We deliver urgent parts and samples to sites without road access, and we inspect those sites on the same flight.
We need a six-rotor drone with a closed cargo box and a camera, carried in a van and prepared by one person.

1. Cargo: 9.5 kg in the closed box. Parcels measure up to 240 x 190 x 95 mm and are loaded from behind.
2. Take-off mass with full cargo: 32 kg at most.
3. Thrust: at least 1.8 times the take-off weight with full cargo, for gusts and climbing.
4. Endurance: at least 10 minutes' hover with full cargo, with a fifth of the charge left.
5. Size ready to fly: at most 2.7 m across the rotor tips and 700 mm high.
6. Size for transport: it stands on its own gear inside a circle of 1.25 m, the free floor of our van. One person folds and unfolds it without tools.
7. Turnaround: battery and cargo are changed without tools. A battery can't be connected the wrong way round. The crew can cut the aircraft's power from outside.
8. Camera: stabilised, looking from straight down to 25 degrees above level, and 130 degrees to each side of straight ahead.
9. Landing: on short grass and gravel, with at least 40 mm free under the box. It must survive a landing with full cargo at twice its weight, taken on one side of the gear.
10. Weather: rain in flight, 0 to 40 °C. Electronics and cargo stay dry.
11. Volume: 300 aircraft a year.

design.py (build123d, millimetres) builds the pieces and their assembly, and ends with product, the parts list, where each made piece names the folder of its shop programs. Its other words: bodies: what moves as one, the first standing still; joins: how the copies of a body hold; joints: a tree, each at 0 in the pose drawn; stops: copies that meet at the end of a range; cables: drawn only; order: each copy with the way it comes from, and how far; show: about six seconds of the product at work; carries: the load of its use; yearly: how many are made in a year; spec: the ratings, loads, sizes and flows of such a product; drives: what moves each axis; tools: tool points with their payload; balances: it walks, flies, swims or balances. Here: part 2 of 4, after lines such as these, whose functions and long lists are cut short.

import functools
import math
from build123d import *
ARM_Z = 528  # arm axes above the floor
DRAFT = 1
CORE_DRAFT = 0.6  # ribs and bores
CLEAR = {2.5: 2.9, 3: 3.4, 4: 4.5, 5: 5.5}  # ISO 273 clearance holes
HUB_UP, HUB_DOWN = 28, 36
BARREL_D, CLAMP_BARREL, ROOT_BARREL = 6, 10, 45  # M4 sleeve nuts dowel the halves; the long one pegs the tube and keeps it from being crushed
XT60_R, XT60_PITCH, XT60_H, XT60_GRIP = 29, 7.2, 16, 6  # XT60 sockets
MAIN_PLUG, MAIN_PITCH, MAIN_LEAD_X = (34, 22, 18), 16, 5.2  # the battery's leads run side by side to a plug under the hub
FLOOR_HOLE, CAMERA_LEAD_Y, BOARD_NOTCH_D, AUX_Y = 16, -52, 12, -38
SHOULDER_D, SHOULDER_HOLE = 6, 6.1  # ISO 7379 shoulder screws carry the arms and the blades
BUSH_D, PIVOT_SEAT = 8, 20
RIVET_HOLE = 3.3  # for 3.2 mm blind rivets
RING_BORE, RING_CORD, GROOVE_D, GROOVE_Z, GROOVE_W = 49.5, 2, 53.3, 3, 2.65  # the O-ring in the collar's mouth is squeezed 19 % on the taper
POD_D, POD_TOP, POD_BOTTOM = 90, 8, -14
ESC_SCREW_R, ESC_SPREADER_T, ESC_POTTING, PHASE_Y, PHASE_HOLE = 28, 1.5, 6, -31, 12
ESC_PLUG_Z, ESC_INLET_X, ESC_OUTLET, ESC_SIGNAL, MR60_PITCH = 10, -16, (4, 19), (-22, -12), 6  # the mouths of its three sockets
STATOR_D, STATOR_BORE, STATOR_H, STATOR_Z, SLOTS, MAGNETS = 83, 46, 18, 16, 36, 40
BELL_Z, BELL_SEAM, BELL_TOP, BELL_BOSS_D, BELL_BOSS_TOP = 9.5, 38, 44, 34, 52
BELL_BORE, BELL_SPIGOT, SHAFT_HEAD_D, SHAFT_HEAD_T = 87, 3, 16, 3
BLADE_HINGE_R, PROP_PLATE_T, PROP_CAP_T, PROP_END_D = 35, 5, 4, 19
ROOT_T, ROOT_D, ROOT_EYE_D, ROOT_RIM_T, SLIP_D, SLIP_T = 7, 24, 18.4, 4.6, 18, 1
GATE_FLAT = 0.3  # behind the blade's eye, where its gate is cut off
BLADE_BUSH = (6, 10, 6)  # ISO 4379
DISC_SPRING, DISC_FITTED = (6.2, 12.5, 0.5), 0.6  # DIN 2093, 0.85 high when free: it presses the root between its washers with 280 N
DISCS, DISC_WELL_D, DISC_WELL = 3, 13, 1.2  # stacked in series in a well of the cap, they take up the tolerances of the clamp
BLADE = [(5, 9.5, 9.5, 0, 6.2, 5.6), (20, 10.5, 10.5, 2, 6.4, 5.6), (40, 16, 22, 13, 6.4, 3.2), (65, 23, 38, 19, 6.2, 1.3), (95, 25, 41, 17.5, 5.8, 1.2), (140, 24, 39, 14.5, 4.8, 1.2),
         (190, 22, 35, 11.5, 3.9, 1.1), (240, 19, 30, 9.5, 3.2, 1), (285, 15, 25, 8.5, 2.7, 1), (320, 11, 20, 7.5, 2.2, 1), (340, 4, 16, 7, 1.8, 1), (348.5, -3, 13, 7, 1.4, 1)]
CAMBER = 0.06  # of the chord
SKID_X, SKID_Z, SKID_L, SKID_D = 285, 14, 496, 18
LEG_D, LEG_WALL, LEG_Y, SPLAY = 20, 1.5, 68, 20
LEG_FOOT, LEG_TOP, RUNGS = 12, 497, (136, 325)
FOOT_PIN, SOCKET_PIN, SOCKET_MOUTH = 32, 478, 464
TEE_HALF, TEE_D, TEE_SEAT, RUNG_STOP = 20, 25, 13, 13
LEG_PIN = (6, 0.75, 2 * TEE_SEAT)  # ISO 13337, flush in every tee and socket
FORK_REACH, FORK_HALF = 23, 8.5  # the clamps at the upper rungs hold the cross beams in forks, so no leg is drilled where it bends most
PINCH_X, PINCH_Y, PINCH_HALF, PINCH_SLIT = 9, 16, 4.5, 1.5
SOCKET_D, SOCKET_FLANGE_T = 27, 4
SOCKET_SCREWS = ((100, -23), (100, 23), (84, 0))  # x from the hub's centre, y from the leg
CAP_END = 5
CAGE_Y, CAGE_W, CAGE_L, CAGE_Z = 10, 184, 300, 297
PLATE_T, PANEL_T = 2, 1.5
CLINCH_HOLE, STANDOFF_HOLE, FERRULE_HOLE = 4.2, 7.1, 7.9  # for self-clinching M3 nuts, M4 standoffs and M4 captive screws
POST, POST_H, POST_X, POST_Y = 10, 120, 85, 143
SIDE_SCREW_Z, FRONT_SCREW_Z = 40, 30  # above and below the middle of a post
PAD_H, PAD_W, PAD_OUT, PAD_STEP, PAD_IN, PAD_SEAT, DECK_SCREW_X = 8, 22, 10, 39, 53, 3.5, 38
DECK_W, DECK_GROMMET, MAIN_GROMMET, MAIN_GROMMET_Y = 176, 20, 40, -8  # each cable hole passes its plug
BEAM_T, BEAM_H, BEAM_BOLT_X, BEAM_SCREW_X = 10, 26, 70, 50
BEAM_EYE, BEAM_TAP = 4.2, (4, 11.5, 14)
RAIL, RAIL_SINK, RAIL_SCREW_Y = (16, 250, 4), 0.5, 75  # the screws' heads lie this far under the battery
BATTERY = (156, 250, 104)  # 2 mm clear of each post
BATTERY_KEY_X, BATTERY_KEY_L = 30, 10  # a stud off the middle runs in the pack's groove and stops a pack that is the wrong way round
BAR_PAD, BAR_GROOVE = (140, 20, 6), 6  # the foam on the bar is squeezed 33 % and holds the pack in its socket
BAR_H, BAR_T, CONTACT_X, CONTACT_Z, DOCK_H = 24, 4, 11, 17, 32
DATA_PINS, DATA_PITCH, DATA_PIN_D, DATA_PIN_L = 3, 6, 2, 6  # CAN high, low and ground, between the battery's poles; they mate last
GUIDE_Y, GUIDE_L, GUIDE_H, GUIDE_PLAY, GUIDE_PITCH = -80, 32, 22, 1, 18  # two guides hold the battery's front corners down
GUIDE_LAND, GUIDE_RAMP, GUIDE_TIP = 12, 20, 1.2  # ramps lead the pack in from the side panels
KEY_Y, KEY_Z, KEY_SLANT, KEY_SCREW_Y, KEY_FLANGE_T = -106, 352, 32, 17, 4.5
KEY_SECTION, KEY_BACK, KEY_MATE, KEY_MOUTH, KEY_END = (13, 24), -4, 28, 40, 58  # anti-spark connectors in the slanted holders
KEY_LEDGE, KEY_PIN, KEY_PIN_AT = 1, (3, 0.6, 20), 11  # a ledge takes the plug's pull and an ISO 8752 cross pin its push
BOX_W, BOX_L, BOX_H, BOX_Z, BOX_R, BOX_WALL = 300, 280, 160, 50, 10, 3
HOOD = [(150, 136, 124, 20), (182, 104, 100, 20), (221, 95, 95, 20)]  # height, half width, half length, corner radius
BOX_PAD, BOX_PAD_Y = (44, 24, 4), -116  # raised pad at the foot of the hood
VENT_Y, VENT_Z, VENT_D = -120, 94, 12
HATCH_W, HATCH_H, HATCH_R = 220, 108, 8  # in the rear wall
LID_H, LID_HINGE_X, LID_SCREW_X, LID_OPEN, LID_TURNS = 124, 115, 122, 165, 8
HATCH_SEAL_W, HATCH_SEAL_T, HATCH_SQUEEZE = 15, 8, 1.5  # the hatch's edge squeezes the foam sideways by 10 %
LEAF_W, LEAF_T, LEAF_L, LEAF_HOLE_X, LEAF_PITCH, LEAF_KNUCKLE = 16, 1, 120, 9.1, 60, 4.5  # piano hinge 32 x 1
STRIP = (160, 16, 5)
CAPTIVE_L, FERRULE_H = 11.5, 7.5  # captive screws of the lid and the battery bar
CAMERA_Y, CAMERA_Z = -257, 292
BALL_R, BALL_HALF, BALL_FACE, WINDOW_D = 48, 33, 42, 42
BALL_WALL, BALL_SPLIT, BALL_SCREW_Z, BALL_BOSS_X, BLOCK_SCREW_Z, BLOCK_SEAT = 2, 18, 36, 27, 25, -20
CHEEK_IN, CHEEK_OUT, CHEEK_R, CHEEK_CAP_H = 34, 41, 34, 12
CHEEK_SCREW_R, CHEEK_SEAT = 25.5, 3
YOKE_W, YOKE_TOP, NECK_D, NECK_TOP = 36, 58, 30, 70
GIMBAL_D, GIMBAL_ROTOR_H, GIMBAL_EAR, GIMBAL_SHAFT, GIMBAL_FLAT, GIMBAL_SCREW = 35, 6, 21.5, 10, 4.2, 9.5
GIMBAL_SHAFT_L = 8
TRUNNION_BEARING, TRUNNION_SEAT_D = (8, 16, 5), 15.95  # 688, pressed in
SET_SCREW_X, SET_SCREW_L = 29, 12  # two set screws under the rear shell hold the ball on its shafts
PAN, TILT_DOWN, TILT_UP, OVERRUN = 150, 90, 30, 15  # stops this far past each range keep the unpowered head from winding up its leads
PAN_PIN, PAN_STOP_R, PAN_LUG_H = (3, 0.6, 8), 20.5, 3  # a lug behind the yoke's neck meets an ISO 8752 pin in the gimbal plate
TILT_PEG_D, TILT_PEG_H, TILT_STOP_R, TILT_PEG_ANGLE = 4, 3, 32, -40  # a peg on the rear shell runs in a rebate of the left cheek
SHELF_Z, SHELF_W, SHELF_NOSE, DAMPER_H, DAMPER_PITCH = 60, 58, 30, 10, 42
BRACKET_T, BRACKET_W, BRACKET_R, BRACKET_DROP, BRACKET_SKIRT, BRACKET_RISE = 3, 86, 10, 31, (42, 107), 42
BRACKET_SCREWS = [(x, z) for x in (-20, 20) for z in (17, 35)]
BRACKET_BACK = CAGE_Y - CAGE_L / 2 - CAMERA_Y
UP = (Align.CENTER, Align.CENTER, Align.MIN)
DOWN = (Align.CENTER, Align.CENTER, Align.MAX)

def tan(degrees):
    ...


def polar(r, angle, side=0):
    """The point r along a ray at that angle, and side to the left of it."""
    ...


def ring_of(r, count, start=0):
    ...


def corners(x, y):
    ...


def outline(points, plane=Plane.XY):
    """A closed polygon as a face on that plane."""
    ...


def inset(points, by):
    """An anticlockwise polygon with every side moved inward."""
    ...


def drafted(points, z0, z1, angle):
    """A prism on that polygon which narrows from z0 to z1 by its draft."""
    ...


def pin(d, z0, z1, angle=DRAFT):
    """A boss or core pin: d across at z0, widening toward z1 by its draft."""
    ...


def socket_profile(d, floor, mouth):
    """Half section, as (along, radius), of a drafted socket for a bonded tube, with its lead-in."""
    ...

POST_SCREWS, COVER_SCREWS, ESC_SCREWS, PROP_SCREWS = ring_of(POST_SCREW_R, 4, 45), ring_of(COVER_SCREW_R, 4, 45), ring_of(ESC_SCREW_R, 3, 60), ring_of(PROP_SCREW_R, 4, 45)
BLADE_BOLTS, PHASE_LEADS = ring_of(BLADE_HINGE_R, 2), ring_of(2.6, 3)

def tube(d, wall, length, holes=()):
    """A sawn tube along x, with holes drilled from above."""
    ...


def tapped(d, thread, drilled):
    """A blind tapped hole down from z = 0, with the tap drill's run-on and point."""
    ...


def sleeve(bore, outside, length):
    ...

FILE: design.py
def make_prop_cap():
    with BuildPart() as plate:
        with BuildSketch():
            SlotCenterToCenter(2 * BLADE_HINGE_R, PROP_END_D)
            with Locations(*PROP_SCREWS):  # the screws pass here, so the propeller goes on and off as one
                Circle(4.2, mode=Mode.SUBTRACT)
            fillet(vertices().filter_by_position(Axis.X, -BELL_BOSS_D / 2, BELL_BOSS_D / 2), 1)
        extrude(amount=PROP_CAP_T)
        Hole(CLEAR[4] / 2)
        with Locations(*[(x, y, PROP_CAP_T) for x, y in BLADE_BOLTS]):
            CounterBoreHole(SHOULDER_HOLE / 2, DISC_WELL_D / 2, DISC_WELL)
    return plate.part


FULLNESS = {0: 0, 0.08: 0.58, 0.2: 0.92, 0.35: 1, 0.55: 0.84, 0.78: 0.46, 1: 0}  # share of the chord: share of the thickness


def camber_line(lead, trail, angle):
    """The middle line of a blade's section, as (y, z); the camber fades out toward the flat root."""
    chord = lead + trail
    rise = 4 * CAMBER * chord * min(angle / 6, 1)
    return [(lead - along * chord, (lead - along * chord) * tan(angle) + rise * along * (1 - along)) for along in FULLNESS]


def aerofoil(x, lead, trail, angle, thick, edge):
    """One section of the blade; its leading edge looks to +y."""
    upper, lower = [], []
    for (y, middle), full in zip(camber_line(lead, trail, angle), FULLNESS.values()):
        half = (edge + (thick - edge) * full) / 2
        upper.append((x, y, middle + half))
        lower.append((x, y, middle - half))
    steps = list(FULLNESS)
    nose = Edge.make_three_point_arc(lower[0], (x, lead + 0.3 * edge, lead * tan(angle)), upper[0])
    tail = Edge.make_three_point_arc(upper[-1], (x, -trail - 0.3 * edge, -trail * tan(angle)), lower[-1])
    return Face(Wire([Edge.make_spline(upper, parameters=steps), tail, Edge.make_spline(lower, parameters=steps), nose]))


@functools.cache
def make_blade_ccw(eye=BLADE_BUSH[1]):
    root = [(ROOT_D / 2 - 0.1, ROOT_RIM_T / 2), (ROOT_EYE_D / 2 + 0.6, ROOT_RIM_T / 2), (ROOT_EYE_D / 2, ROOT_T / 2), (0, ROOT_T / 2)]
    with BuildPart() as blade:
        loft([aerofoil(*row) for row in BLADE])
        revolve(outline([*[(r, -z) for r, z in reversed(root)], (ROOT_D / 2, 0), *root], Plane.YZ), Axis.Z)
        Hole(eye / 2)
        split(bisect_by=Plane.YZ.offset(GATE_FLAT - ROOT_D / 2))
    return blade.part


def make_blade_cw(eye=BLADE_BUSH[1]):
    with BuildPart() as blade:
        add(make_blade_ccw(eye))
        mirror(about=Plane.XZ, mode=Mode.REPLACE)
    return blade.part


# ---------------------------------------------------------------- landing gear

LEG_FRAME = Pos(SKID_X, 0, SKID_Z) * Rot(0, -SPLAY, 0)  # z runs up the right legs, x looks outward
LEG_L, RUNG_L = LEG_TOP - LEG_FOOT, 2 * (LEG_Y - RUNG_STOP)
LEG_PINS = (FOOT_PIN, RUNGS[0], SOCKET_PIN)
LEG_HOLES = [(s - LEG_FOOT, LEG_PIN[0], True) for s in LEG_PINS]
HUB_UNDERSIDE = (LEG_FRAME * Pos(0, 0, SOCKET_MOUTH)).inverse() * Pos(0, 0, ARM_Z - HUB_DOWN)  # seen from a leg socket


def make_leg():
    return tube(LEG_D, LEG_WALL, LEG_L, LEG_HOLES)


def make_rung():
    return tube(SKID_D, LEG_WALL, RUNG_L)


def make_skid():
    return tube(SKID_D, LEG_WALL, SKID_L)


def branch_bore(branch, stop, mouth):
    """A tee's side socket; behind its ledge it opens into the run."""
    return [(0, branch / 2 - 1.8), (stop, branch / 2 - 1.5), *socket_profile(branch, stop, mouth)]


def tee_run(run):
    """Half sections, along x, of the outside and the bore of a tee's straight part."""
    side, bore = [(TEE_HALF - 6, TEE_D / 2), (TEE_HALF - 4, run / 2 + 2.3), (TEE_HALF, run / 2 + 2.1), (TEE_HALF, 0)], [*socket_profile(run, 0, TEE_HALF), (TEE_HALF, 0)]
    return [outline([(-x, r) for x, r in reversed(half) if x] + half) for half in (side, bore)]


def tee(run, branch, stop, mouth, cross, gusset=0):
    """A tube runs through along x; another ends in the branch along y. The leg's pin lies at y = cross."""
    outside, bore = tee_run(run)
    with BuildPart() as piece:
        revolve(outside, Axis.X)
        if gusset:
            for way in (1, -1):
                add(drafted([(1 - TEE_HALF, run / 2), (TEE_HALF - 1, run / 2), (branch / 2 + 1, gusset), (-branch / 2 - 1, gusset)], 0, way * 1.5, 10))
        revolve(outline([(0, 0), (branch / 2 + 2.2, 0), (branch / 2 + 2.2, mouth), (0, mouth)]), Axis.Y)
        with Locations((0, cross)):
            for way in (1, -1):
                add(pin(11, way * TEE_SEAT, way * 8, 5))
        revolve(bore, Axis.X, mode=Mode.SUBTRACT)
        revolve(outline([(0, 0), *[(r, y) for y, r in branch_bore(branch, stop, mouth)], (0, mouth)]), Axis.Y, mode=Mode.SUBTRACT)
        with Locations((0, cross)):
            for way in (1, -1):
                add(pin(LEG_PIN[0] + 0.1, way * 7, way * 20, CORE_DRAFT), mode=Mode.SUBTRACT)
    return piece.part


SKID_TEE, RUNG_TEE = (SKID_D, LEG_D, LEG_FOOT, 44, FOOT_PIN), (LEG_D, SKID_D, RUNG_STOP, 32, 0)


def make_skid_tee():
    return tee(*SKID_TEE, gusset=FOOT_PIN)


def make_rung_tee():
    return tee(*RUNG_TEE)


PINCH_SCREWS = [(x, PINCH_Y) for x in (-PINCH_X, PINCH_X)]


def beam_clamp_gaps(way, length):
    """The fork's gap and the clamp's slit, which widen from the middle toward that end."""
    gap = lambda half, y0, y1: [(-half, y0), (half, y0), (half, y1), (-half, y1)]
    return [Rot(0, 90, 0) * drafted(section, 0, way * length, -CORE_DRAFT) for section in (gap(BEAM_T / 2 + 0.05, -34, -TEE_D / 2 - 0.5), gap(PINCH_SLIT / 2, 5, 24))]


def make_beam_clamp():
    """The leg runs through along x and the rung enters along z; the fork looks to -y, the slit to +y."""
    outside, bore = tee_run(LEG_D)
    _, rung, stop, mouth, _ = RUNG_TEE
    fork = [(-11, -4), (-9, -FORK_REACH - 4), (-4, -FORK_REACH - 8), (4, -FORK_REACH - 8), (9, -FORK_REACH - 4), (11, -4)]
    ear = [(-5, -8), (5, -8), (4.5, 2.5), (2, 4.5), (-2, 4.5), (-4.5, 2.5)]
    with BuildPart() as clamp:
        revolve(outside, Axis.X)
        add(pin(rung + 4.4, mouth, 0, CORE_DRAFT))
        for way in (1, -1):
            add(drafted(fork, 0, way * FORK_HALF, DRAFT))
            with Locations((0, -FORK_REACH)):
                add(pin(4, 0, way * FORK_HALF, CORE_DRAFT), mode=Mode.SUBTRACT)
            with Locations(*PINCH_SCREWS):
                add(drafted(ear, 0, way * PINCH_HALF, DRAFT))
                add(pin(CLEAR[3] - 0.2, 0, way * PINCH_HALF), mode=Mode.SUBTRACT)
        add(beam_clamp_gaps(1, TEE_HALF) + beam_clamp_gaps(-1, TEE_HALF), mode=Mode.SUBTRACT)
        revolve(bore, Axis.X, mode=Mode.SUBTRACT)
        revolve(outline([(0, 0), *[(r, z) for z, r in branch_bore(rung, stop, mouth)], (0, mouth)], Plane.XZ), Axis.Z, mode=Mode.SUBTRACT)
    return clamp.part


def make_leg_socket(drilled=True):
    """The leg enters along +z at z = 0; the flange lies flat under the hub."""
    top = Plane(HUB_UNDERSIDE)
    with BuildPart() as socket:
        add(pin(SOCKET_D, 0, 60, CORE_DRAFT))
        split(bisect_by=top, keep=Keep.BOTTOM)
        with BuildSketch(top) as flange:
            Polygon((74, -8), (95, -32), (112, -29), (130, -12), (130, 12), (112, 29), (95, 32), (74, 8), align=None)
            fillet(vertices(), 6)
        with BuildSketch(Plane(Pos(0, 0, -SOCKET_FLANGE_T / math.cos(math.radians(SPLAY))) * HUB_UNDERSIDE)):
            add(flange.sketch_local)
            offset(amount=-0.2)
        loft(ruled=True)
        revolve(outline([(0, LEG_TOP - SOCKET_MOUTH), *[(r, z) for z, r in socket_profile(LEG_D, LEG_TOP - SOCKET_MOUTH, 0)], (0, 0)], Plane.XZ), Axis.Z, mode=Mode.SUBTRACT)
        add(pin(LEG_D - 2, LEG_TOP - SOCKET_MOUTH - 1, 60, 4), mode=Mode.SUBTRACT)
        if drilled:
            with Locations(*[HUB_UNDERSIDE * Pos(x, y) for x, y in SOCKET_SCREWS]):
                Cylinder(CLEAR[4] / 2, 12, mode=Mode.SUBTRACT)
            with Locations((0, 0, SOCKET_PIN - SOCKET_MOUTH)):
                Cylinder(LEG_PIN[0] / 2, 40, rotation=(0, 90, 0), mode=Mode.SUBTRACT)
    return socket.part


def make_skid_cap():
    """Rubber foot, stretched over the skid's end, which stops on z = 0."""
    r = SKID_D / 2 - 0.25
    with BuildPart() as cap:
        with BuildSketch(Plane.XZ):
            Polygon((0, -CAP_END), (SKID_Z, -CAP_END), (SKID_Z, 22), (r + 3, 25), (r + 2.4, 40), (r + 0.6, 40), (r, 39), (r, 0), (0, 0), align=None)
            fillet(vertices().group_by(Axis.Y)[0].sort_by(Axis.X)[-1], 5)
        revolve(axis=Axis.Z)
    return cap.part


# ---------------------------------------------------------------- cage

BEAM_END = LEG_FRAME * Pos(-FORK_REACH, 0, RUNGS[1])  # where a cross beam is bolted in its fork
FLOOR_TOP = CAGE_Z + PLATE_T
POST_MID, FRAME_Z = FLOOR_TOP + POST_H / 2, FLOOR_TOP + POST_H
DECK_TOP = FRAME_Z + PLATE_T + PAD_H
BEAM_BOLTS = [(x, y - CAGE_Y) for x, y in corners(BEAM_BOLT_X, LEG_Y)]  # from the middle of the cage
BEAM_SCREWS = [(x, y - CAGE_Y) for x, y in corners(BEAM_SCREW_X, LEG_Y)]
BATTERY_Y = (CAGE_L - BATTERY[1]) / 2
BATTERY_FRONT = BATTERY_Y - BATTERY[1] / 2
DOCK_SCREWS = [(x, BATTERY_FRONT - 18) for x in (-14, 14)]
GUIDE_SCREWS = [(x, GUIDE_Y + y) for x, y in corners(POST_X, GUIDE_PITCH / 2)]
RAIL_SCREWS = [(x, BATTERY_Y + y) for x, y in corners(BEAM_BOLT_X, RAIL_SCREW_Y)]
BATTERY_KEY = (BATTERY_KEY_X, -LEG_Y - CAGE_Y)
CAMERA_SOCKET, CAMERA_SOCKET_HOLE = (-24, 45), 12.2  # GX12 socket in the front panel
MAIN_HOLE, CAMERA_HOLE = (0, MAIN_GROMMET_Y - CAGE_Y), (CAMERA_SOCKET[0], CAMERA_LEAD_Y - CAGE_Y)  # in the deck


def make_cross_beam():
    """Hangs the cage and the box between two legs; y is upright, 0 at the cage's floor."""
    high, low, eye = [(p.X, p.Z - CAGE_Z) for p in [(BEAM_END * Pos(x, 0, z)).position for x, z in ((8, 8), (8, -8), (0, 0))]]
    right = [(128, -BEAM_H), low, high, (CAGE_W / 2 + 6, 0)]
    with BuildPart() as beam:
        with BuildSketch():
            Polygon(*right, *[(-x, y) for x, y in reversed(right)], align=None)
            fillet(vertices().filter_by_position(Axis.Y, 1, BEAM_H), 4)
            with Locations((0, -BEAM_H / 2)):
                SlotOverall(2 * BEAM_SCREW_X - 16, 12, mode=Mode.SUBTRACT)
                with GridLocations(202, 0, 2, 1):
                    SlotOverall(40, 12, mode=Mode.SUBTRACT)
            with Locations(eye, (-eye[0], eye[1])):
                Circle(BEAM_EYE / 2, mode=Mode.SUBTRACT)
        extrude(amount=BEAM_T)
        with Locations((BEAM_BOLT_X, 0, BEAM_T / 2), (-BEAM_BOLT_X, 0, BEAM_T / 2)):
            Cylinder(CLEAR[4] / 2, 3 * BEAM_H, rotation=(90, 0, 0), mode=Mode.SUBTRACT)
        with Locations((BEAM_SCREW_X, 0, BEAM_T / 2), (-BEAM_SCREW_X, 0, BEAM_T / 2)):
            add(tapped(*BEAM_TAP), rotation=(-90, 0, 0), mode=Mode.SUBTRACT)
    return beam.part


def make_cage_floor():
    with BuildPart() as plate:
        with BuildSketch():
            RectangleRounded(CAGE_W, CAGE_L, 3)
            for y, length in ((-CAGE_Y, 112), (103, 60)):
                with Locations((0, y)):
                    RectangleRounded(112, length, 10, mode=Mode.SUBTRACT)
            with Locations(*corners(POST_X, POST_Y), *BEAM_BOLTS, *BEAM_SCREWS, *DOCK_SCREWS):
                Circle(CLEAR[4] / 2, mode=Mode.SUBTRACT)
            with Locations(*RAIL_SCREWS):
                Circle(CLINCH_HOLE / 2, mode=Mode.SUBTRACT)
            with Locations(BATTERY_KEY):
                Circle(STANDOFF_HOLE / 2, mode=Mode.SUBTRACT)
        extrude(amount=PLATE_T)
    return plate.part


def make_cage_frame():
    with BuildPart() as plate:
        with BuildSketch():
            RectangleRounded(CAGE_W, CAGE_L, 3)
            RectangleRounded(CAGE_W - 36, CAGE_L - 40, 10, mode=Mode.SUBTRACT)
            with Locations(*corners(POST_X, POST_Y)):
                Circle(CLEAR[4] / 2, mode=Mode.SUBTRACT)
            with Locations(*corners(DECK_SCREW_X, POST_Y)):
                Circle(CLINCH_HOLE / 2, mode=Mode.SUBTRACT)
            with Locations(*GUIDE_SCREWS):
                Circle(1.6, mode=Mode.SUBTRACT)
        extrude(amount=PLATE_T)
    return plate.part


def make_cage_deck():
    with BuildPart() as plate:
        with BuildSketch():
            Rectangle(DECK_W, 2 * POST_Y - PAD_W - 2)
            Rectangle(2 * (POST_X - PAD_STEP - 1), CAGE_L)
            fillet(vertices(), 2)
            with Locations(*corners(DECK_SCREW_X, POST_Y)):
                Circle(CLEAR[3] / 2, mode=Mode.SUBTRACT)
            for at, d in ((MAIN_HOLE, MAIN_GROMMET), (CAMERA_HOLE, DECK_GROMMET)):
                with Locations(at):
                    Circle(d / 2, mode=Mode.SUBTRACT)
        extrude(amount=PANEL_T)
    return plate.part


def make_corner_pad():
    """Caps a post, whose screw is at the origin, and carries the deck on its low step."""
    deck_screw = DECK_SCREW_X - POST_X
    plan = lambda x0, x1, half: [(x0, -half), (x1, -half), (x1, half), (x0, half)]
    with BuildPart() as pad:
        with BuildSketch():
            with Locations(((PAD_OUT - PAD_STEP) / 2, 0)):
                RectangleRounded(PAD_OUT + PAD_STEP, PAD_W, 5)
        extrude(amount=PAD_H, taper=3)
        fillet(pad.edges().group_by(Axis.Z)[-1], 1.5)
        add(drafted(plan(-PAD_IN, -PAD_STEP + 2, 5.5), 0, PAD_H - PANEL_T, 3))
        add(drafted(plan(-PAD_STEP + 3, -7, PAD_W / 2 - 3), 0, PAD_H - 2.5, 3), mode=Mode.SUBTRACT)
        add(drafted(plan(deck_screw + 3.5, -PAD_STEP + 6, 2.5), 0, 4, 3), mode=Mode.SUBTRACT)
        add(pin(13.5, PAD_SEAT, PAD_H, 3), mode=Mode.SUBTRACT)
        add(pin(CLEAR[4], 0, PAD_H), mode=Mode.SUBTRACT)
        with Locations((deck_screw, 0)):
            add(pin(CLEAR[3], 0, PAD_H), mode=Mode.SUBTRACT)
    return pad.part


def make_cage_post():
    with BuildPart() as post:
        Box(POST, POST, POST_H)
        with Locations(Pos(0, 0, POST_H / 2), Rot(180, 0, 0) * Pos(0, 0, POST_H / 2)):
            add(tapped(4, 12, 14), mode=Mode.SUBTRACT)
        with Locations((0, 0, SIDE_SCREW_Z), (0, 0, -SIDE_SCREW_Z)):
            Cylinder(2, POST, rotation=(0, 90, 0), mode=Mode.SUBTRACT)
        with Locations((0, 0, FRONT_SCREW_Z), (0, 0, -FRONT_SCREW_Z)):
            Cylinder(2, POST, rotation=(90, 0, 0), mode=Mode.SUBTRACT)
    return post.part


def make_front_panel():
    """Two fields of slanted vents; y is upright, 0 at the middle of the posts."""
    with BuildSketch() as field:
        with Locations((41, -18)):
            with GridLocations(19, 0, 5, 1):
                Rectangle(9, 130, rotation=40)
            Rectangle(70, 62, mode=Mode.INTERSECT)
        with Locations((0, 22)):
            Rectangle(62, 56, mode=Mode.SUBTRACT)  # land for the camera bracket
        fillet(vertices(), 0.8)
    with BuildPart() as panel:
        with BuildSketch():
            RectangleRounded(2 * POST_X + POST, POST_H - 1, 2)
            add([field.sketch, field.sketch.mirror(Plane.YZ)], mode=Mode.SUBTRACT)
            with Locations(*corners(POST_X, FRONT_SCREW_Z)):
                Circle(CLEAR[4] / 2, mode=Mode.SUBTRACT)
            with Locations(*FRONT_NUTS):
                Circle(CLINCH_HOLE / 2, mode=Mode.SUBTRACT)
            with Locations(CAMERA_SOCKET):
                Circle(CAMERA_SOCKET_HOLE / 2, mode=Mode.SUBTRACT)
        extrude(amount=PLATE_T)
    return panel.part


FRONT_NUTS = [(x, CAMERA_Z + SHELF_Z + z - POST_MID) for x, z in BRACKET_SCREWS]
SIDE_NUTS = [(KEY_Y - CAGE_Y + y, KEY_Z - POST_MID) for y in (-KEY_SCREW_Y, KEY_SCREW_Y)]


def make_side_panel():
    """Upright vents, and a window for the anti-spark socket; x runs rearward, y is upright."""
    with BuildPart() as panel:
        with BuildSketch():
            RectangleRounded(2 * POST_Y + POST, POST_H - 1, 2)
            with Locations((22, 0)), GridLocations(14, 54, 16, 2):
                SlotOverall(46, 8, rotation=90, mode=Mode.SUBTRACT)
            with Locations((KEY_Y - CAGE_Y, KEY_Z - POST_MID)):
                RectangleRounded(KEY_SECTION[0] + 2, KEY_SECTION[1] + 9, 2, mode=Mode.SUBTRACT)
            with Locations(*corners(POST_Y, SIDE_SCREW_Z)):
                Circle(CLEAR[4] / 2, mode=Mode.SUBTRACT)
            with Locations(*SIDE_NUTS):
                Circle(CLINCH_HOLE / 2, mode=Mode.SUBTRACT)
        extrude(amount=PANEL_T)
    return panel.part


KEY_AXIS = Plane((0, 0, 0), x_dir=(0, 1, 0), z_dir=(1, 0, tan(KEY_SLANT)))  # from the outside of a side panel


def make_plug_holder():
    with BuildPart() as holder:
        with BuildSketch(KEY_AXIS.offset(KEY_MOUTH)):
            RectangleRounded(KEY_SECTION[0] + 7, KEY_SECTION[1] + 6, 5)
        extrude(amount=-60)
        split(bisect_by=Plane.YZ)
        with BuildSketch(Plane.YZ):
            RectangleRounded(2 * KEY_SCREW_Y + 10, 16, 4)
            with GridLocations(2 * KEY_SCREW_Y, 0, 2, 1):
                Circle(CLEAR[3] / 2, mode=Mode.SUBTRACT)
        extrude(amount=KEY_FLANGE_T)
        with BuildSketch(KEY_AXIS.offset(KEY_MOUTH)):  # a rib along each side
            RectangleRounded(KEY_SECTION[0] + 10, 6, 1.4)
        extrude(amount=KEY_PIN_AT + 4 - KEY_MOUTH)
        for play, length in ((0.3, -60), (-2 * KEY_LEDGE, KEY_MOUTH - KEY_MATE)):
            with BuildSketch(KEY_AXIS.offset(KEY_MATE)):
                RectangleRounded(KEY_SECTION[0] + play, KEY_SECTION[1] + play, 3)
            extrude(amount=length, mode=Mode.SUBTRACT)
        chamfer(holder.faces().sort_by(KEY_AXIS.location.z_axis)[-1].inner_wires()[0].edges(), 1)
        with Locations(KEY_AXIS.offset(KEY_PIN_AT)):
            Cylinder(KEY_PIN[0] / 2, KEY_PIN[2], rotation=(0, 90, 0), mode=Mode.SUBTRACT)
    return holder.part


RAIL_WELLS, RAIL_HOLES = [(0, y - CAGE_Y - BATTERY_Y) for y in (-LEG_Y, LEG_Y)], [(0, y) for y in (-RAIL_SCREW_Y, RAIL_SCREW_Y)]
RAIL_CONE_D = 6.7 + 2 * RAIL_SINK


def make_battery_rail():
    with BuildPart() as rail:
        with BuildSketch():
            RectangleRounded(RAIL[0], RAIL[1], 3)
            with Locations(*RAIL_WELLS):  # the hanger bolts' heads bear on the floor below
                Circle(4.5, mode=Mode.SUBTRACT)
        extrude(amount=RAIL[2])
        with Locations(*[(x, y, RAIL[2]) for x, y in RAIL_HOLES]):
            CounterSinkHole(CLEAR[3] / 2, RAIL_CONE_D / 2, counter_sink_angle=90)
    return rail.part


def make_battery_bar():
    with BuildPart() as bar:
        with BuildSketch():
            RectangleRounded(2 * POST_X + 18, BAR_H, 5)
            with GridLocations(2 * POST_X, 0, 2, 1):
                Circle(FERRULE_HOLE / 2, mode=Mode.SUBTRACT)
        extrude(amount=BAR_T)
    return bar.part


def make_bar_pad():
    with BuildPart() as pad:
        with BuildSketch():
            RectangleRounded(*BAR_PAD[:2], 4)
        extrude(amount=BAR_PAD[2])
    return pad.part


def make_battery_guide():
    """Hangs under the frame by two screws on x = 0; the battery's upper edge runs under its lip and along its ramped cheek."""
    side, top, back = BATTERY[0] / 2 + GUIDE_PLAY - POST_X, RAIL[2] + BATTERY[2] + GUIDE_PLAY - POST_H, POST / 2 - 0.3
    reach = GUIDE_LAND / 2 + (back - GUIDE_TIP - side) / tan(GUIDE_RAMP)
    cheek = [(back, reach), (back - GUIDE_TIP, reach), (side, GUIDE_LAND / 2)]
    lip = [(GUIDE_LAND / 2, top), (GUIDE_L / 2, top + (GUIDE_L - GUIDE_LAND) / 2 * tan(GUIDE_RAMP)), (GUIDE_L / 2, 0)]
    with BuildPart() as guide:
        extrude(outline(cheek + [(x, -y) for x, y in reversed(cheek)]), GUIDE_H, dir=(0, 0, -1))
        extrude(outline(lip + [(-y, z) for y, z in reversed(lip)], Plane.YZ), 10 - side, dir=(-1, 0, 0))
        with GridLocations(0, GUIDE_PITCH, 1, 2):
            Hole(1.15, 9)
    return guide.part


# ---------------------------------------------------------------- cargo box

def box_body(wall):
    """The box with its hood as a solid, less that wall all over."""
    with BuildPart() as hood:
        for (z, x, y, r), (inward, down) in zip(HOOD, ((0.75, 0.6), (0.9, 0.45), (0.85, 1))):
            with BuildSketch(Plane.XY.offset(z - wall * down)):
                RectangleRounded(2 * (x - wall * inward), 2 * (y - wall * inward), r - wall)
        loft(ruled=True)
        fillet(hood.edges().group_by(Axis.Z)[-1], 7 - wall)
    with BuildPart() as body:
        with Locations((0, 0, BOX_H / 2)):
            Box(BOX_W - 2 * wall, BOX_L - 2 * wall, BOX_H - 2 * wall)
        fillet(body.edges(), BOX_R - wall)
        add(hood.part)
        with BuildSketch(Plane.XY.offset(BOX_H - BOX_WALL - 1)):
            with Locations((0, BOX_PAD_Y)):
                RectangleRounded(BOX_PAD[0] + 4 - 2 * wall, BOX_PAD[1] + 4 - 2 * wall, 8 - wall)
        extrude(amount=BOX_PAD[2] + BOX_WALL + 1 - wall, taper=25)
    return body.part


BOX_BACK = Plane((0, BOX_L / 2, BOX_H / 2), x_dir=(-1, 0, 0), z_dir=(0, 1, 0))  # the rear wall from outside, y upright
BOX_RIVETS = [(-LID_HINGE_X - LEAF_HOLE_X, y) for y in (-LEAF_PITCH / 2, LEAF_PITCH / 2)]
LID_RIVETS = [(-LID_HINGE_X + LEAF_HOLE_X, y) for y in (-LEAF_PITCH / 2, LEAF_PITCH / 2)]
ROOF_HOLE = 7  # grips the backing strips' standoffs, which reach through the roof to the beams


def make_cargo_box():
    with BuildPart() as box:
        add(box_body(0))
        add(box_body(BOX_WALL), mode=Mode.SUBTRACT)
        with BuildSketch(BOX_BACK):
            RectangleRounded(HATCH_W, HATCH_H, HATCH_R)
            with Locations(*BOX_RIVETS):
                Circle(RIVET_HOLE / 2)
            with Locations((LID_SCREW_X, 0)):
                Circle(3)
        extrude(amount=-2 * BOX_WALL, mode=Mode.SUBTRACT)
        with Locations(*[(x, y, HOOD[-1][0]) for x, y in BEAM_BOLTS]):
            Hole(ROOF_HOLE / 2, 2 * BOX_WALL)
        with Locations(Plane.YZ.offset(BOX_W / 2) * Pos(VENT_Y, VENT_Z)):
            Hole(VENT_D / 2, 2 * BOX_WALL)
    return box.part


def make_box_lid():
    left, right = -LID_HINGE_X + 3, LID_SCREW_X + 10
    with BuildPart() as lid:
        with BuildSketch():
            with Locations(((left + right) / 2, 0)):
                RectangleRounded(right - left, LID_H, 6)
            with Locations(*LID_RIVETS):
                Circle(CLEAR[3] / 2, mode=Mode.SUBTRACT)
            with Locations((LID_SCREW_X, 0)):
                Circle(FERRULE_HOLE / 2, mode=Mode.SUBTRACT)
        extrude(amount=PANEL_T)
    return lid.part


def make_hatch_seal():
    """A foam ring on the lid's inner face, z = 0, larger than the hatch that it plugs; it gives way to the hinge leaf."""
    inward = HATCH_SEAL_W - HATCH_SQUEEZE
    with BuildPart() as seal:
        with BuildSketch():
            RectangleRounded(HATCH_W + 2 * HATCH_SQUEEZE, HATCH_H + 2 * HATCH_SQUEEZE, HATCH_R + HATCH_SQUEEZE)
            RectangleRounded(HATCH_W - 2 * inward, HATCH_H - 2 * inward, 4, mode=Mode.SUBTRACT)
            with Locations(*LID_RIVETS):  # room for the rivets' tails
                Circle(2.6, mode=Mode.SUBTRACT)
        extrude(amount=-HATCH_SEAL_T)
    return seal.part


def make_backing_strip():
    with BuildPart() as strip:
        with BuildSketch():
            SlotOverall(STRIP[0], STRIP[1])
            with GridLocations(2 * BEAM_BOLT_X, 0, 2, 1):
                Circle(STANDOFF_HOLE / 2, mode=Mode.SUBTRACT)
        extrude(amount=STRIP[2])
    return strip.part


# ---------------------------------------------------------------- camera

DAMPERS, CHEEK_SCREWS = corners(DAMPER_PITCH / 2, DAMPER_PITCH / 2), ring_of(CHEEK_SCREW_R, 2, 45)
BALL_BACK = Plane((0, 0, 0), x_dir=(-1, 0, 0), z_dir=(0, 1, 0))  # z runs rearward, y is upright
FLAT_BACK = Rot(0, 0, -90)  # turns the tilt shaft's flat toward its set screw
PAN_PIN_AT, PAN_LUG_W = (0, -PAN_STOP_R), 2 * polar(PAN_STOP_R, PAN + OVERRUN)[1] - PAN_PIN[0]
PAN_LUG_NOTCH = (PAN_LUG_W + 2, PAN_STOP_R + 1, 1.5)  # lets the lug through the camera bracket

def make_camera_bracket():
    """A channel with round shoulders, a tongue that carries the dampers, and a flange up the cage's front; the shelf's underside is z = 0."""
    t, half = BRACKET_T, BRACKET_W / 2
    with BuildPart() as bracket:
        with BuildSketch():
            Polygon((-SHELF_W / 2, -SHELF_NOSE), (SHELF_W / 2, -SHELF_NOSE), (SHELF_W / 2, BRACKET_SKIRT[1]), (-SHELF_W / 2, BRACKET_SKIRT[1]), align=None)
            fillet(vertices().group_by(Axis.Y)[0], 8)
            Circle(NECK_D / 2 + 4, mode=Mode.SUBTRACT)
            RectangleRounded(*PAN_LUG_NOTCH, align=(Align.CENTER, Align.MIN), mode=Mode.SUBTRACT)
            with Locations(*DAMPERS):
                Circle(3, mode=Mode.SUBTRACT)
        extrude(amount=t)
        with BuildSketch(BALL_BACK.offset(BRACKET_SKIRT[0])):
            Polygon((-half, t - BRACKET_DROP), (t - half, t - BRACKET_DROP), (t - half, 0), (half - t, 0), (half - t, t - BRACKET_DROP), (half, t - BRACKET_DROP), (half, t), (-half, t), align=None)
            fillet(vertices().group_by(Axis.Y)[1], BRACKET_R)
            fillet(vertices().group_by(Axis.Y)[-1], BRACKET_R + t)
        extrude(amount=BRACKET_SKIRT[1] - BRACKET_SKIRT[0])
        with BuildSketch(Plane.YZ):
            Polygon((BRACKET_SKIRT[1], 0), (BRACKET_BACK, 0), (BRACKET_BACK, BRACKET_RISE), (BRACKET_BACK - t, BRACKET_RISE), (BRACKET_BACK - t, t), (BRACKET_SKIRT[1], t), align=None)
            fillet(vertices().sort_by_distance((BRACKET_BACK - t, t))[0], t)
            fillet(vertices().sort_by_distance((BRACKET_BACK, 0))[0], 2 * t)
        extrude(amount=SHELF_W / 2, both=True)
        with Locations(*[(x, BRACKET_BACK, z) for x, z in BRACKET_SCREWS]):
            Cylinder(CLEAR[3] / 2, 3 * t, rotation=(90, 0, 0), mode=Mode.SUBTRACT)
    return bracket.part


def make_gimbal_plate():
    with BuildPart() as plate:
        with BuildSketch():
            RectangleRounded(SHELF_W, SHELF_W, 8)
            Circle(GIMBAL_D / 2, mode=Mode.SUBTRACT)
            with Locations(*DAMPERS):
                Circle(3, mode=Mode.SUBTRACT)
            with Locations(*ring_of(GIMBAL_EAR, 2)):
                Circle(1.25, mode=Mode.SUBTRACT)
            with Locations(PAN_PIN_AT):
                Circle(PAN_PIN[0] / 2, mode=Mode.SUBTRACT)
        extrude(amount=BRACKET_T)
    return plate.part


def flatted_shaft(play=0.0):
    """Section of a gimbal motor's shaft; the flat looks to +y."""
    with BuildSketch() as section:
        Circle(GIMBAL_SHAFT / 2 + play)
        with Locations((0, GIMBAL_FLAT + play + 2)):
            Rectangle(GIMBAL_SHAFT, 4, mode=Mode.SUBTRACT)
    return section.sketch


def ball(wall):
    """The camera ball as a solid, less that wall: a sphere with flat sides and a flat face."""
    with BuildPart() as body:
        Sphere(BALL_R - wall, rotation=(0, 90, 0))
        with Locations((0, BALL_R - BALL_FACE + wall, 0)):
            Box(2 * (BALL_HALF - wall), 2 * BALL_R, 3 * BALL_R, mode=Mode.INTERSECT)
    return body.part


def make_front_shell():
    with BuildPart() as room:
        add(ball(BALL_WALL))
        with Locations(Plane.YZ.offset(BALL_BOSS_X), Plane.ZY.offset(BALL_BOSS_X)):
            Cylinder(9, 10, align=UP, mode=Mode.SUBTRACT)
        for z, y, d in ((BALL_SCREW_Z, BALL_SPLIT, 7), (BLOCK_SCREW_Z, BLOCK_SEAT, 7)):
            with Locations(BALL_BACK.offset(y)), GridLocations(0, 2 * z, 1, 2):
                Cylinder(d / 2, 60, align=DOWN, mode=Mode.SUBTRACT)
        with Locations(BALL_BACK), GridLocations(2 * SET_SCREW_X, 0, 2, 1):
            Box(8, 8, BALL_SPLIT, align=UP, mode=Mode.SUBTRACT)
    with BuildPart() as shell:
        add(ball(0))
        add(room.part, mode=Mode.SUBTRACT)
        split(bisect_by=BALL_BACK.offset(BALL_SPLIT), keep=Keep.BOTTOM)
        with Locations(Plane.XZ.offset(BALL_FACE)):
            CounterBoreHole(WINDOW_D / 2 - 3, WINDOW_D / 2 + 0.15, 1, 4)
        for z, y in ((BALL_SCREW_Z, BALL_SPLIT), (BLOCK_SCREW_Z, BLOCK_SEAT)):
            with Locations(BALL_BACK.offset(y)), GridLocations(0, 2 * z, 1, 2):
                Hole(1.15, 9)
        with Locations(BALL_BACK.offset(BALL_SPLIT)), GridLocations(2 * SET_SCREW_X, 0, 2, 1):
            CounterBoreHole(CLEAR[3] / 2, 2, 6.5, BALL_SPLIT)
        extrude(Plane.YZ * FLAT_BACK * flatted_shaft(0.05), BALL_R, mode=Mode.SUBTRACT)
        with Locations(Plane.ZY):
            Cylinder(TRUNNION_BEARING[0] / 2 + 0.05, BALL_R, align=UP, mode=Mode.SUBTRACT)
    return shell.part


def make_rear_shell():
    with BuildPart() as room:
        add(ball(BALL_WALL))
        with Locations(BALL_BACK), GridLocations(0, 2 * BALL_SCREW_Z + 10, 1, 2):
            Box(10, 20, BALL_R, align=UP, mode=Mode.SUBTRACT)
    with BuildPart() as shell:
        add(ball(0))
        add(room.part, mode=Mode.SUBTRACT)
        split(bisect_by=BALL_BACK.offset(BALL_SPLIT), keep=Keep.TOP)
        with Locations(BALL_BACK.offset(BALL_R)), GridLocations(0, 2 * BALL_SCREW_Z, 1, 2):
            CounterBoreHole(1.6, 3.2, BALL_R - BALL_SPLIT - BALL_WALL, BALL_R)
        with Locations(Plane.YZ.offset(-BALL_HALF)), Locations(polar(TILT_STOP_R, TILT_PEG_ANGLE)):
            Cylinder(TILT_PEG_D / 2, TILT_PEG_H, align=DOWN)
    return shell.part


def tilt_rebate():
    """The way of the rear shell's peg round the left cheek; its two ends are the tilt stops."""
    beyond = OVERRUN + math.degrees(math.asin(TILT_PEG_D / 2 / TILT_STOP_R))
    with BuildPart() as rebate:
        with BuildSketch(Plane.XY.rotated((TILT_PEG_ANGLE - TILT_UP - beyond, 0, 0))), Locations((-CHEEK_IN, TILT_STOP_R)):
            Rectangle(2 * TILT_PEG_H, TILT_PEG_D + 2)
        revolve(axis=Axis.X, revolution_arc=TILT_UP + TILT_DOWN + 2 * beyond)
    return rebate.part


def make_yoke():
    with BuildPart() as swing:
        Sphere(BALL_R + 1, rotation=(0, 90, 0))
        Box(2 * CHEEK_IN, 3 * BALL_R, 3 * BALL_R, mode=Mode.INTERSECT)
    with BuildPart() as yoke:
        with BuildSketch(Plane.XZ):
            Rectangle(2 * CHEEK_OUT, YOKE_TOP, align=(Align.CENTER, Align.MIN))
            fillet(vertices().group_by(Axis.Y)[-1], 24)
        extrude(amount=YOKE_W / 2, both=True)
        Cylinder(CHEEK_R, 2 * CHEEK_OUT, rotation=(0, 90, 0))
        Cylinder(NECK_D / 2, NECK_TOP, align=UP)
        with Locations((0, 0, NECK_TOP)):
            Box(PAN_LUG_W, PAN_STOP_R, PAN_LUG_H, align=(Align.CENTER, Align.MIN, Align.MAX))
        add([swing.part, tilt_rebate()], mode=Mode.SUBTRACT)
        with BuildSketch(Plane.XZ):  # the ball slides in along y
            Circle(BALL_R + 1.2)
            Rectangle(2 * CHEEK_IN, 3 * BALL_R, mode=Mode.INTERSECT)
        extrude(amount=YOKE_W, both=True, mode=Mode.SUBTRACT)
        # Cable way from the neck to the left cheek
        extrude(outline([(3, 45), (3, NECK_TOP), (-3, NECK_TOP), (-6, 56), (-18, 56), (-31, 51), (-39, 37), (-39, 28), (-CHEEK_OUT, 28), (-CHEEK_OUT, 16), (-30, 16)], Plane.XZ), 3, both=True, mode=Mode.SUBTRACT)
        extrude(Plane.XY.offset(NECK_TOP) * flatted_shaft(0.1), -GIMBAL_SHAFT_L - 0.3, mode=Mode.SUBTRACT)
        with Locations(Pos(0, 0, BALL_R - 4) * Rot(180, 0, 0)), Locations(*ring_of(GIMBAL_SCREW, 2, 90)):
            CounterBoreHole(CLEAR[2.5] / 2, 2.8, NECK_TOP - BALL_R)
        with Locations(Plane.YZ.offset(CHEEK_OUT)):
            Hole(GIMBAL_D / 2, 10)
            with Locations(*ring_of(GIMBAL_EAR, 2)):
                Hole(0.85, 10)
        with Locations(Plane.ZY.offset(CHEEK_OUT)):
            CounterBoreHole(7, TRUNNION_SEAT_D / 2, TRUNNION_BEARING[2], 10)
        with BuildSketch(Plane.YZ.offset(CHEEK_OUT), Plane.ZY.offset(CHEEK_OUT)):  # grooves for the caps' rims
            Circle(CHEEK_R - 1.35)
            Circle(CHEEK_R - 3.65, mode=Mode.SUBTRACT)
        extrude(amount=-1, mode=Mode.SUBTRACT)
        with Locations(Plane.YZ.offset(CHEEK_OUT), Plane.ZY.offset(CHEEK_OUT)), Locations(*CHEEK_SCREWS):
            Hole(0.85, 10)
    return yoke.part


def cheek_dome(wall):
    r = CHEEK_R - 1.5
    with BuildPart() as dome:
        with BuildSketch(Plane.XZ):
            Polygon((0, -1), (r - wall, -1), (r - wall, 1), (r - 7 - wall * 0.6, CHEEK_CAP_H - wall), (0, CHEEK_CAP_H - wall), align=None)
            fillet(vertices().group_by(Axis.Y)[-1].sort_by(Axis.X)[-1], 12 - wall)
        revolve(axis=Axis.Z)
    return dome.part


def make_cheek_cap():
    with BuildPart() as cap:
        add(cheek_dome(0))
        add(cheek_dome(2), mode=Mode.SUBTRACT)
        with Locations(*CHEEK_SCREWS):
            Cylinder(3.8, CHEEK_CAP_H, align=UP)
        add(cheek_dome(0), mode=Mode.INTERSECT)
        with Locations(*[(x, y, CHEEK_CAP_H) for x, y in CHEEK_SCREWS]):
            CounterBoreHole(1.3, 2.4, CHEEK_CAP_H - CHEEK_SEAT)
    return cap.part


TRUNNION_L, TRUNNION_HEAD, TRUNNION_BORE = CHEEK_OUT - BALL_BOSS_X, (10, 1.5), 6


def make_trunnion():
    r = TRUNNION_BEARING[0] / 2
    with BuildPart() as trunnion:
        revolve(outline([(0, -TRUNNION_HEAD[1]), (TRUNNION_HEAD[0] / 2, -TRUNNION_HEAD[1]), (TRUNNION_HEAD[0] / 2, 0), (r, 0), (r, TRUNNION_L - 0.5), (r - 0.5, TRUNNION_L), (0, TRUNNION_L)], Plane.XZ), Axis.Z)
        Hole(TRUNNION_BORE / 2)
    return trunnion.part


# ---------------------------------------------------------------- bought parts

CAP_HEADS = {3: (5.5, 2.5), 4: (7, 3), 5: (8.5, 4)}  # ISO 4762: head, key
BUTTON_HEADS = {2.5: (4.7, 1.4, 1.5), 3: (5.7, 1.65, 2), 4: (7.6, 2.2, 2.5), 5: (9.5, 2.75, 3)}  # ISO 7380: head, height, key
LOCKNUTS = {3: (5.5, 2.4, 4), 4: (7, 3.2, 5), 5: (8, 4.7, 6.2)}  # ISO 10511: across flats, hexagon's height, height
PAN_HEADS = {2.2: (4.2, 1.8), 2.9: (5.5, 2.4)}
BARREL_THREAD, M4_WASHER = 7.5, (4.3, 9, 0.8)


def socket_screw(d, length, head, key, depth):
    """A shank down from z = 0 under a head of that half section, with a hexagon socket."""
    top = head[-1][1]
    with BuildPart() as screw:
        revolve(outline([(0, -length), (0.38 * d, -length), (d / 2, 0.12 * d - length), *head, (0, top)], Plane.XZ), Axis.Z)
        with BuildSketch(Plane.XY.offset(top)):
            RegularPolygon(key / 2, 6, major_radius=False)
        extrude(amount=-depth, mode=Mode.SUBTRACT)
    return screw.part


@functools.cache
def make_cap_screw(d, length):
    head, key = CAP_HEADS[d]
    return socket_screw(d, length, [(d / 2, 0), (head / 2, 0), (head / 2, 0.9 * d), (head / 2 - 0.1 * d, d)], key, 0.55 * d)


@functools.cache
def make_button_screw(d, length):
    head, height, key = BUTTON_HEADS[d]
    return socket_screw(d, length, [(d / 2, 0), (head / 2, 0), (head / 2, 0.15 * height), (0.42 * head, 0.6 * height), (0.25 * head, height)], key, 0.6 * height)


@functools.cache
def make_sunk_screw(d, length):
    return socket_screw(d, length, [(d / 2, -0.62 * d), (1.12 * d, 0)], BUTTON_HEADS[d][2], 0.45 * d)


def make_shoulder_screw(length):
    """ISO 7379 with an M5 thread; the shoulder ends on z = 0."""
    r = SHOULDER_D / 2 - 0.01
    return socket_screw(5, 9.5, [(2.5, -2.4), (1.93, -1.8), (1.93, 0), (r, 0), (r, length), (5, length), (5, length + 4), (4.5, length + 4.5)], 3, 2.4)


def make_set_screw(d, length):
    return socket_screw(d, length, [(d / 2, 0)], d / 2, 0.6 * d)


def make_sleeve_nut(length):
    """M4; the head seats on z = 0 and the barrel points down."""
    with BuildPart() as nut:
        add(socket_screw(BARREL_D, length + 0.5, [(BARREL_D / 2, 0), (6, 0), (6, 1), (5.5, 1.5)], 3, 3))
        split(bisect_by=Plane.XY.offset(-length))
        with Locations((0, 0, -length)):
            Cylinder(2, BARREL_THREAD, align=UP, mode=Mode.SUBTRACT)
    return nut.part


def make_disc_spring():
    """As it sits, nearly flat."""
    bore, outside, t = DISC_SPRING
    with BuildPart() as spring:
        revolve(outline([(outside / 2, 0), (outside / 2, t), (bore / 2, DISC_FITTED), (bore / 2, DISC_FITTED - t)], Plane.XZ), Axis.Z)
    return spring.part


def make_blade_bush():
    bore, outside, length = BLADE_BUSH
    with BuildPart() as bush:
        Cylinder(outside / 2 + 0.02, length)
        chamfer(bush.edges().filter_by(GeomType.CIRCLE), 0.3)
        Hole(bore / 2 + 0.01)
    return bush.part


@functools.cache
def make_tapping_screw(d, length):
    head, height = PAN_HEADS[d]
    with BuildPart() as screw:
        revolve(outline([(0, -length), (0.1 * d, -length), (d / 2, 0.8 * d - length), (d / 2, 0), (head / 2, 0), (head / 2, 0.58 * height), (0.33 * head, height), (0, height)], Plane.XZ), Axis.Z)
        with Locations((0, 0, height)), PolarLocations(0, 2, angular_range=180):
            Box(0.5 * head, 0.6, height / 2, align=DOWN, mode=Mode.SUBTRACT)
    return screw.part


@functools.cache
def make_locknut(d):
    flats, hexagon_h, height = LOCKNUTS[d]
    with BuildPart() as nut:
        with BuildSketch():
            RegularPolygon(flats / 2, 6, major_radius=False)
        extrude(amount=hexagon_h)
        with Locations((0, 0, hexagon_h)):
            Cone(0.47 * flats, 0.4 * flats, height - hexagon_h, align=UP)
        Hole(d / 2)
    return nut.part


@functools.cache
def make_insert(d):
    with BuildPart() as insert:
        Cylinder(d / 2 + 0.5, 2 * d, align=DOWN)
        Hole(d / 2)
    return insert.part


@functools.cache
def make_captive_screw():
    """The knurled knob reaches down over its ferrule, whose lip keeps it; z = 0 is the panel's face."""
    with BuildPart() as screw:
        with BuildSketch(Plane.XY.offset(1)):
            Circle(6.5)
            with PolarLocations(6.5, 24):
                Rectangle(0.6, 0.6, rotation=45, mode=Mode.SUBTRACT)
        extrude(amount=10.5)
        Cylinder(5.1, FERRULE_H, align=UP, mode=Mode.SUBTRACT)
        with Locations((0, 0, FERRULE_H)):
            Cylinder(2, FERRULE_H + CAPTIVE_L, align=DOWN)
    return screw.part


def make_ferrule():
    with BuildPart() as ferrule:
        Cylinder(5, FERRULE_H, align=UP)
        Cylinder(FERRULE_HOLE / 2, 1.4, align=DOWN)
        Hole(2.2)
    return ferrule.part


def make_blind_rivet(grip):
    with BuildPart() as rivet:
        revolve(outline([(1, 1.3), (3.35, 0.45), (3.35, 0), (1.6, 0), (1.6, -grip), (2.3, -grip), (2.3, -grip - 1.3), (1.7, -grip - 3.2), (1, -grip - 3.2)], Plane.XZ), Axis.Z)
    return rivet.part


def make_sunk_rivet(grip):
    with BuildPart() as rivet:
        revolve(outline([(1, 0), (3, 0), (1.6, -0.84), (1.6, -grip), (2.3, -grip), (2.3, -grip - 1.3), (1.7, -grip - 3.2), (1, -grip - 3.2)], Plane.XZ), Axis.Z)
    return rivet.part


def make_rivet_nut():
    with BuildPart() as nut:
        revolve(outline([(2.35, 1), (4.5, 1), (4.5, 0), (3, 0), (3, -BOX_WALL), (4.1, -BOX_WALL - 0.2), (4.1, -BOX_WALL - 1), (2.95, -4.2), (2.95, -11.5), (0, -11.5), (0, -10.5), (2, -10.5), (2, -4.2), (2.35, -4.2)], Plane.XZ), Axis.Z)
    return nut.part


def make_grommet(hole, bore, panel, lip=2):
    """It sits in a panel whose outer face is z = 0."""
    r = hole / 2
    with BuildPart() as grommet:
        with BuildSketch(Plane.XZ):
            Polygon((bore / 2, -panel - 2), (r + lip, -panel - 2), (r + lip, -panel), (r, -panel), (r, 0), (r + lip, 0), (r + lip, 2), (bore / 2, 2), align=None)
            fillet(vertices().group_by(Axis.X)[-1], 0.8)
        revolve(axis=Axis.Z)
    return grommet.part


def make_lead_seal():
    with BuildPart() as seal:
        Cone(PHASE_HOLE / 2 + 0.9, PHASE_HOLE / 2 + 0.6, 4.5, align=UP)
        with Locations(*PHASE_LEADS):
            Hole(1.5)
    return seal.part


def make_clinch_nut():
    with BuildPart() as nut:
        Cylinder(3.15, 1.5, align=UP)
        Cylinder(CLINCH_HOLE / 2, 0.9, align=DOWN)
        Hole(1.5)
    return nut.part


def make_spring_pin(d, wall, length):
    """A slotted pin, sprung into a hole of that diameter."""
    with BuildPart() as piece:
        Cylinder(d / 2 + 0.02, length)
        chamfer(piece.edges().filter_by(GeomType.CIRCLE), wall / 3)
        Hole(d / 2 - wall)
        Box(d, 0.4, length, align=(Align.MIN, Align.CENTER, Align.CENTER), mode=Mode.SUBTRACT)
    return piece.part


def make_vent_plug():
    r = VENT_D / 2
    with BuildPart() as plug:
        revolve(outline([(1, 5), (7, 4.5), (9, 2.5), (9, 0), (r, 0), (r, -BOX_WALL), (r + 1, -BOX_WALL - 0.3), (r - 1, -BOX_WALL - 3), (1, -BOX_WALL - 3)], Plane.XZ), Axis.Z)
    return plug.part


def make_damper():
    half = [(3.5, DAMPER_H / 2 + BRACKET_T + 1.5), (4.5, DAMPER_H / 2 + BRACKET_T), (3, DAMPER_H / 2 + BRACKET_T), (3, DAMPER_H / 2), (5, DAMPER_H / 2)]
    with BuildPart() as damper:
        with BuildSketch(Plane.XZ):
            with BuildLine():
                Polyline(*reversed(half), (1.5, half[0][1]), (1.5, -half[0][1]), *[(r, -z) for r, z in half])
                ThreePointArc(half[-1], (7, 0), (5, -DAMPER_H / 2))
            make_face()
        revolve(axis=Axis.Z)
    return damper.part


def make_o_ring():
    with BuildPart() as ring:
        Torus((RING_BORE + RING_CORD) / 2, RING_CORD / 2)
    return ring.part


def make_pivot_bush():
    with BuildPart() as bush:
        Cylinder(6, 1, align=UP)
        Cylinder(BUSH_D / 2, 5, align=DOWN)
        chamfer(bush.edges().sort_by(Axis.Z)[0], 0.5)
        Hole(SHOULDER_D / 2 + 0.02)
    return bush.part


def make_stator():
    with BuildPart() as stator:
        with BuildSketch():
            Circle(STATOR_D / 2)
            Circle(STATOR_D / 2 - 1.2, mode=Mode.SUBTRACT)
            with PolarLocations(STATOR_D / 2, SLOTS, 180 / SLOTS):
                Rectangle(4, 1.6, mode=Mode.SUBTRACT)
            Circle(28)
            with PolarLocations(34, SLOTS):
                Rectangle(13.6, 2.4)
            Circle(STATOR_BORE / 2, mode=Mode.SUBTRACT)
        extrude(amount=STATOR_H)
        with Locations((0, 0, STATOR_H / 2)), PolarLocations(34.2, SLOTS):
            Box(10.4, 4.6, STATOR_H + 6)  # coils
    return stator.part


def make_magnet_ring():
    with BuildPart() as ring:
        with BuildSketch(Plane.XY.offset(STATOR_Z - BELL_Z)):
            Circle(BELL_BORE / 2 + 0.5)
            Circle(STATOR_D / 2 + 0.4, mode=Mode.SUBTRACT)
            with PolarLocations(BELL_BORE / 2, MAGNETS):
                Rectangle(6, 1.4, mode=Mode.SUBTRACT)
        extrude(amount=STATOR_H)
        add(sleeve(BELL_BORE, POD_D, BELL_SEAM - BELL_Z))
    return ring.part


ESC_MOUTHS = [Location(Plane((*at, ESC_PLUG_Z), x_dir=(0, 0, 1), z_dir=(way, 0, 0))) for at, way in (((ESC_INLET_X, 0), -1), (ESC_OUTLET, 1))]


def make_speed_controller():
    """Heat spreader on z = 0; on its potted board lie the capacitors and the keyed sockets for supply, motor and signal."""
    with BuildPart() as esc:
        with BuildSketch():
            Circle(32)
            with Locations(*ESC_SCREWS):
                Circle(5, mode=Mode.SUBTRACT)
        extrude(amount=ESC_POTTING)
        Cylinder(33, ESC_SPREADER_T, align=UP)
        with Locations((0, -17, ESC_POTTING + 3.5)), GridLocations(0, 8.5, 1, 2):
            Cylinder(4, 20, rotation=(0, 90, 0))
        for mouth, section in ((ESC_MOUTHS[0], xt60_section), (ESC_MOUTHS[1], mr60_section)):
            with Locations(mouth * Pos(0, 0, -XT60_H)):
                add(make_keyed_socket(section))
        with Locations((*ESC_SIGNAL, ESC_POTTING)):
            Box(8, 6, 7, align=(Align.MIN, Align.CENTER, Align.MIN))
        with Locations(*ESC_SCREWS):
            Hole(CLEAR[3] / 2)
    return esc.part


def make_module(width, length, height, sockets, plug=(9, 4)):
    """A cased avionics unit with a row of signal sockets in each side."""
    with BuildPart() as case:
        with BuildSketch():
            RectangleRounded(width, length, 4)
        extrude(amount=height)
        chamfer(case.edges().group_by(Axis.Z)[-1], 1.5)
        with Locations((0, 0, height / 2)), GridLocations(width, 12, 2, sockets):
            Box(2, *plug, mode=Mode.SUBTRACT)
    return case.part


def xt60_section(less=0.0):
    """The keyed outline of an XT60 connector."""
    return inset([(-4, -7.8), (4, -7.8), (4, 5.3), (1.5, 7.8), (-1.5, 7.8), (-4, 5.3)], less)


def mr60_section(less=0.0):
    """The keyed outline of a three-pole MR60 connector."""
    return inset([(-4, -10.3), (4, -10.3), (4, 7.8), (1.5, 10.3), (-1.5, 10.3), (-4, 7.8)], less)


def make_keyed_socket(section):
    with BuildPart() as socket:
        extrude(outline(section()), XT60_H)
        extrude(outline(section(0.8), Plane.XY.offset(XT60_H)), -7.5, mode=Mode.SUBTRACT)
    return socket.part


def make_keyed_plug(section):
    with BuildPart() as plug:
        extrude(outline(section()), XT60_GRIP)
        extrude(outline(section(0.78)), -7.5)
    return plug.part


def main_contacts(play):
    """The two contacts of the main connector and the key beside them, up from its mating face."""
    with BuildPart() as contacts:
        with GridLocations(MAIN_PITCH, 0, 2, 1):
            Cylinder(4 if play else 4.02, 13 + play, align=UP)
        with Locations((0, 6)):
            Box(3 + play, 3 + play, 13 + play, align=UP)
    return contacts.part


def make_main_socket():
    """It hangs under the board; its mating face is z = 0, with a ridge for the plug's latch."""
    with BuildPart() as socket:
        with BuildSketch():
            RectangleRounded(*MAIN_PLUG[:2], 4)
        extrude(amount=MAIN_PLUG[2])
        with Locations((0, MAIN_PLUG[1] / 2, 2)):
            Box(8, 0.8, 2, align=UP)
        add(main_contacts(0.4), mode=Mode.SUBTRACT)
    return socket.part


def make_main_plug():
    side = MAIN_PLUG[1] / 2
    latch = [(-1, -7), (0.6, -7), (0.6, -15), (2, -15), (2, 6), (0.6, 6), (0.05, 4.1), (0.6, 4.1), (0.6, -5), (-1, -5)]
    with BuildPart() as plug:
        with BuildSketch():
            RectangleRounded(*MAIN_PLUG[:2], 4)
        extrude(amount=-MAIN_PLUG[2])
        add(main_contacts(0))
        extrude(outline([(side + y, z) for y, z in latch], Plane.YZ), 4, both=True)
    return plug.part


def make_camera_socket():
    """GX12; its flange lies behind the panel, on z = 0."""
    with BuildPart() as socket:
        revolve(outline([(0, -10), (4, -10), (4, -6.5), (5.5, -6.5), (5.5, -2), (7.5, -2), (7.5, 0), (6, 0), (6, 9.5), (4.8, 9.5), (4.8, 1), (0, 1)], Plane.XZ), Axis.Z)
    return socket.part


def make_camera_nut():
    with BuildPart() as nut:
        with BuildSketch():
            RegularPolygon(7, 6, major_radius=False)
            Circle(6, mode=Mode.SUBTRACT)
        extrude(amount=2)
    return nut.part


def make_camera_plug():
    """Its ring screws on to the socket."""
    with BuildPart() as plug:
        revolve(outline([(0, 1), (4.65, 1), (4.65, 10), (6, 10), (6, 5), (7.5, 5), (7.5, 13), (6.5, 13), (6.5, 26), (4.5, 29), (4.5, 35), (0, 35)], Plane.XZ), Axis.Z)
    return plug.part


def make_battery():
    """Its sunken contacts look to -y; the bar lies in the groove under its handle."""
    with BuildPart() as pack:
        Box(*BATTERY, align=UP)
        fillet(pack.edges().filter_by(Axis.Z), 6)
        chamfer(pack.edges().group_by(Axis.Z)[-1], 3)
        with Locations((0, BATTERY[1] / 2, POST_H / 2 - FRONT_SCREW_Z - RAIL[2])):
            Box(BATTERY[0], 2 * BAR_GROOVE, BAR_H + 3, mode=Mode.SUBTRACT)
        with Locations((BATTERY_KEY_X, -BATTERY[1] / 2)):
            Box(14, 70, 6, align=UP, mode=Mode.SUBTRACT)
        with BuildSketch(Plane.XY.offset(70)):
            with Locations((0, BATTERY[1] / 2)):
                RectangleRounded(100, 44, 10)
                RectangleRounded(86, 32, 5, mode=Mode.SUBTRACT)
        extrude(amount=12)
        with Locations(Plane.XZ.offset(BATTERY[1] / 2)), Locations((CONTACT_X, CONTACT_Z), (-CONTACT_X, CONTACT_Z)):
            CounterSinkHole(4, 6, 13, 90)
        with Locations(Plane.XZ.offset(BATTERY[1] / 2)), Locations((0, CONTACT_Z)), GridLocations(0, DATA_PITCH, 1, DATA_PINS):
            CounterSinkHole(DATA_PIN_D / 2, DATA_PIN_D, DATA_PIN_L + 1, 90)
    return pack.part


def make_battery_socket():
    """Its mating face is y = 0; the pins float 1.5 mm each way."""
    with BuildPart() as socket:
        with Locations((0, -13, 0)):
            Box(44, 26, DOCK_H, align=UP)
        chamfer(socket.edges().group_by(Axis.Z)[-1], 2)
        with Locations(Plane.XZ), Locations((CONTACT_X, CONTACT_Z + RAIL[2]), (-CONTACT_X, CONTACT_Z + RAIL[2])):
            Cylinder(4, 12, align=DOWN)
        with Locations(Plane.XZ), Locations((0, CONTACT_Z + RAIL[2])), GridLocations(0, DATA_PITCH, 1, DATA_PINS):
            Cylinder(DATA_PIN_D / 2, DATA_PIN_L, align=DOWN)
        with Locations(*[(x, y - BATTERY_FRONT) for x, y in DOCK_SCREWS]):
            Cylinder(2, 12, align=UP, mode=Mode.SUBTRACT)
    return socket.part
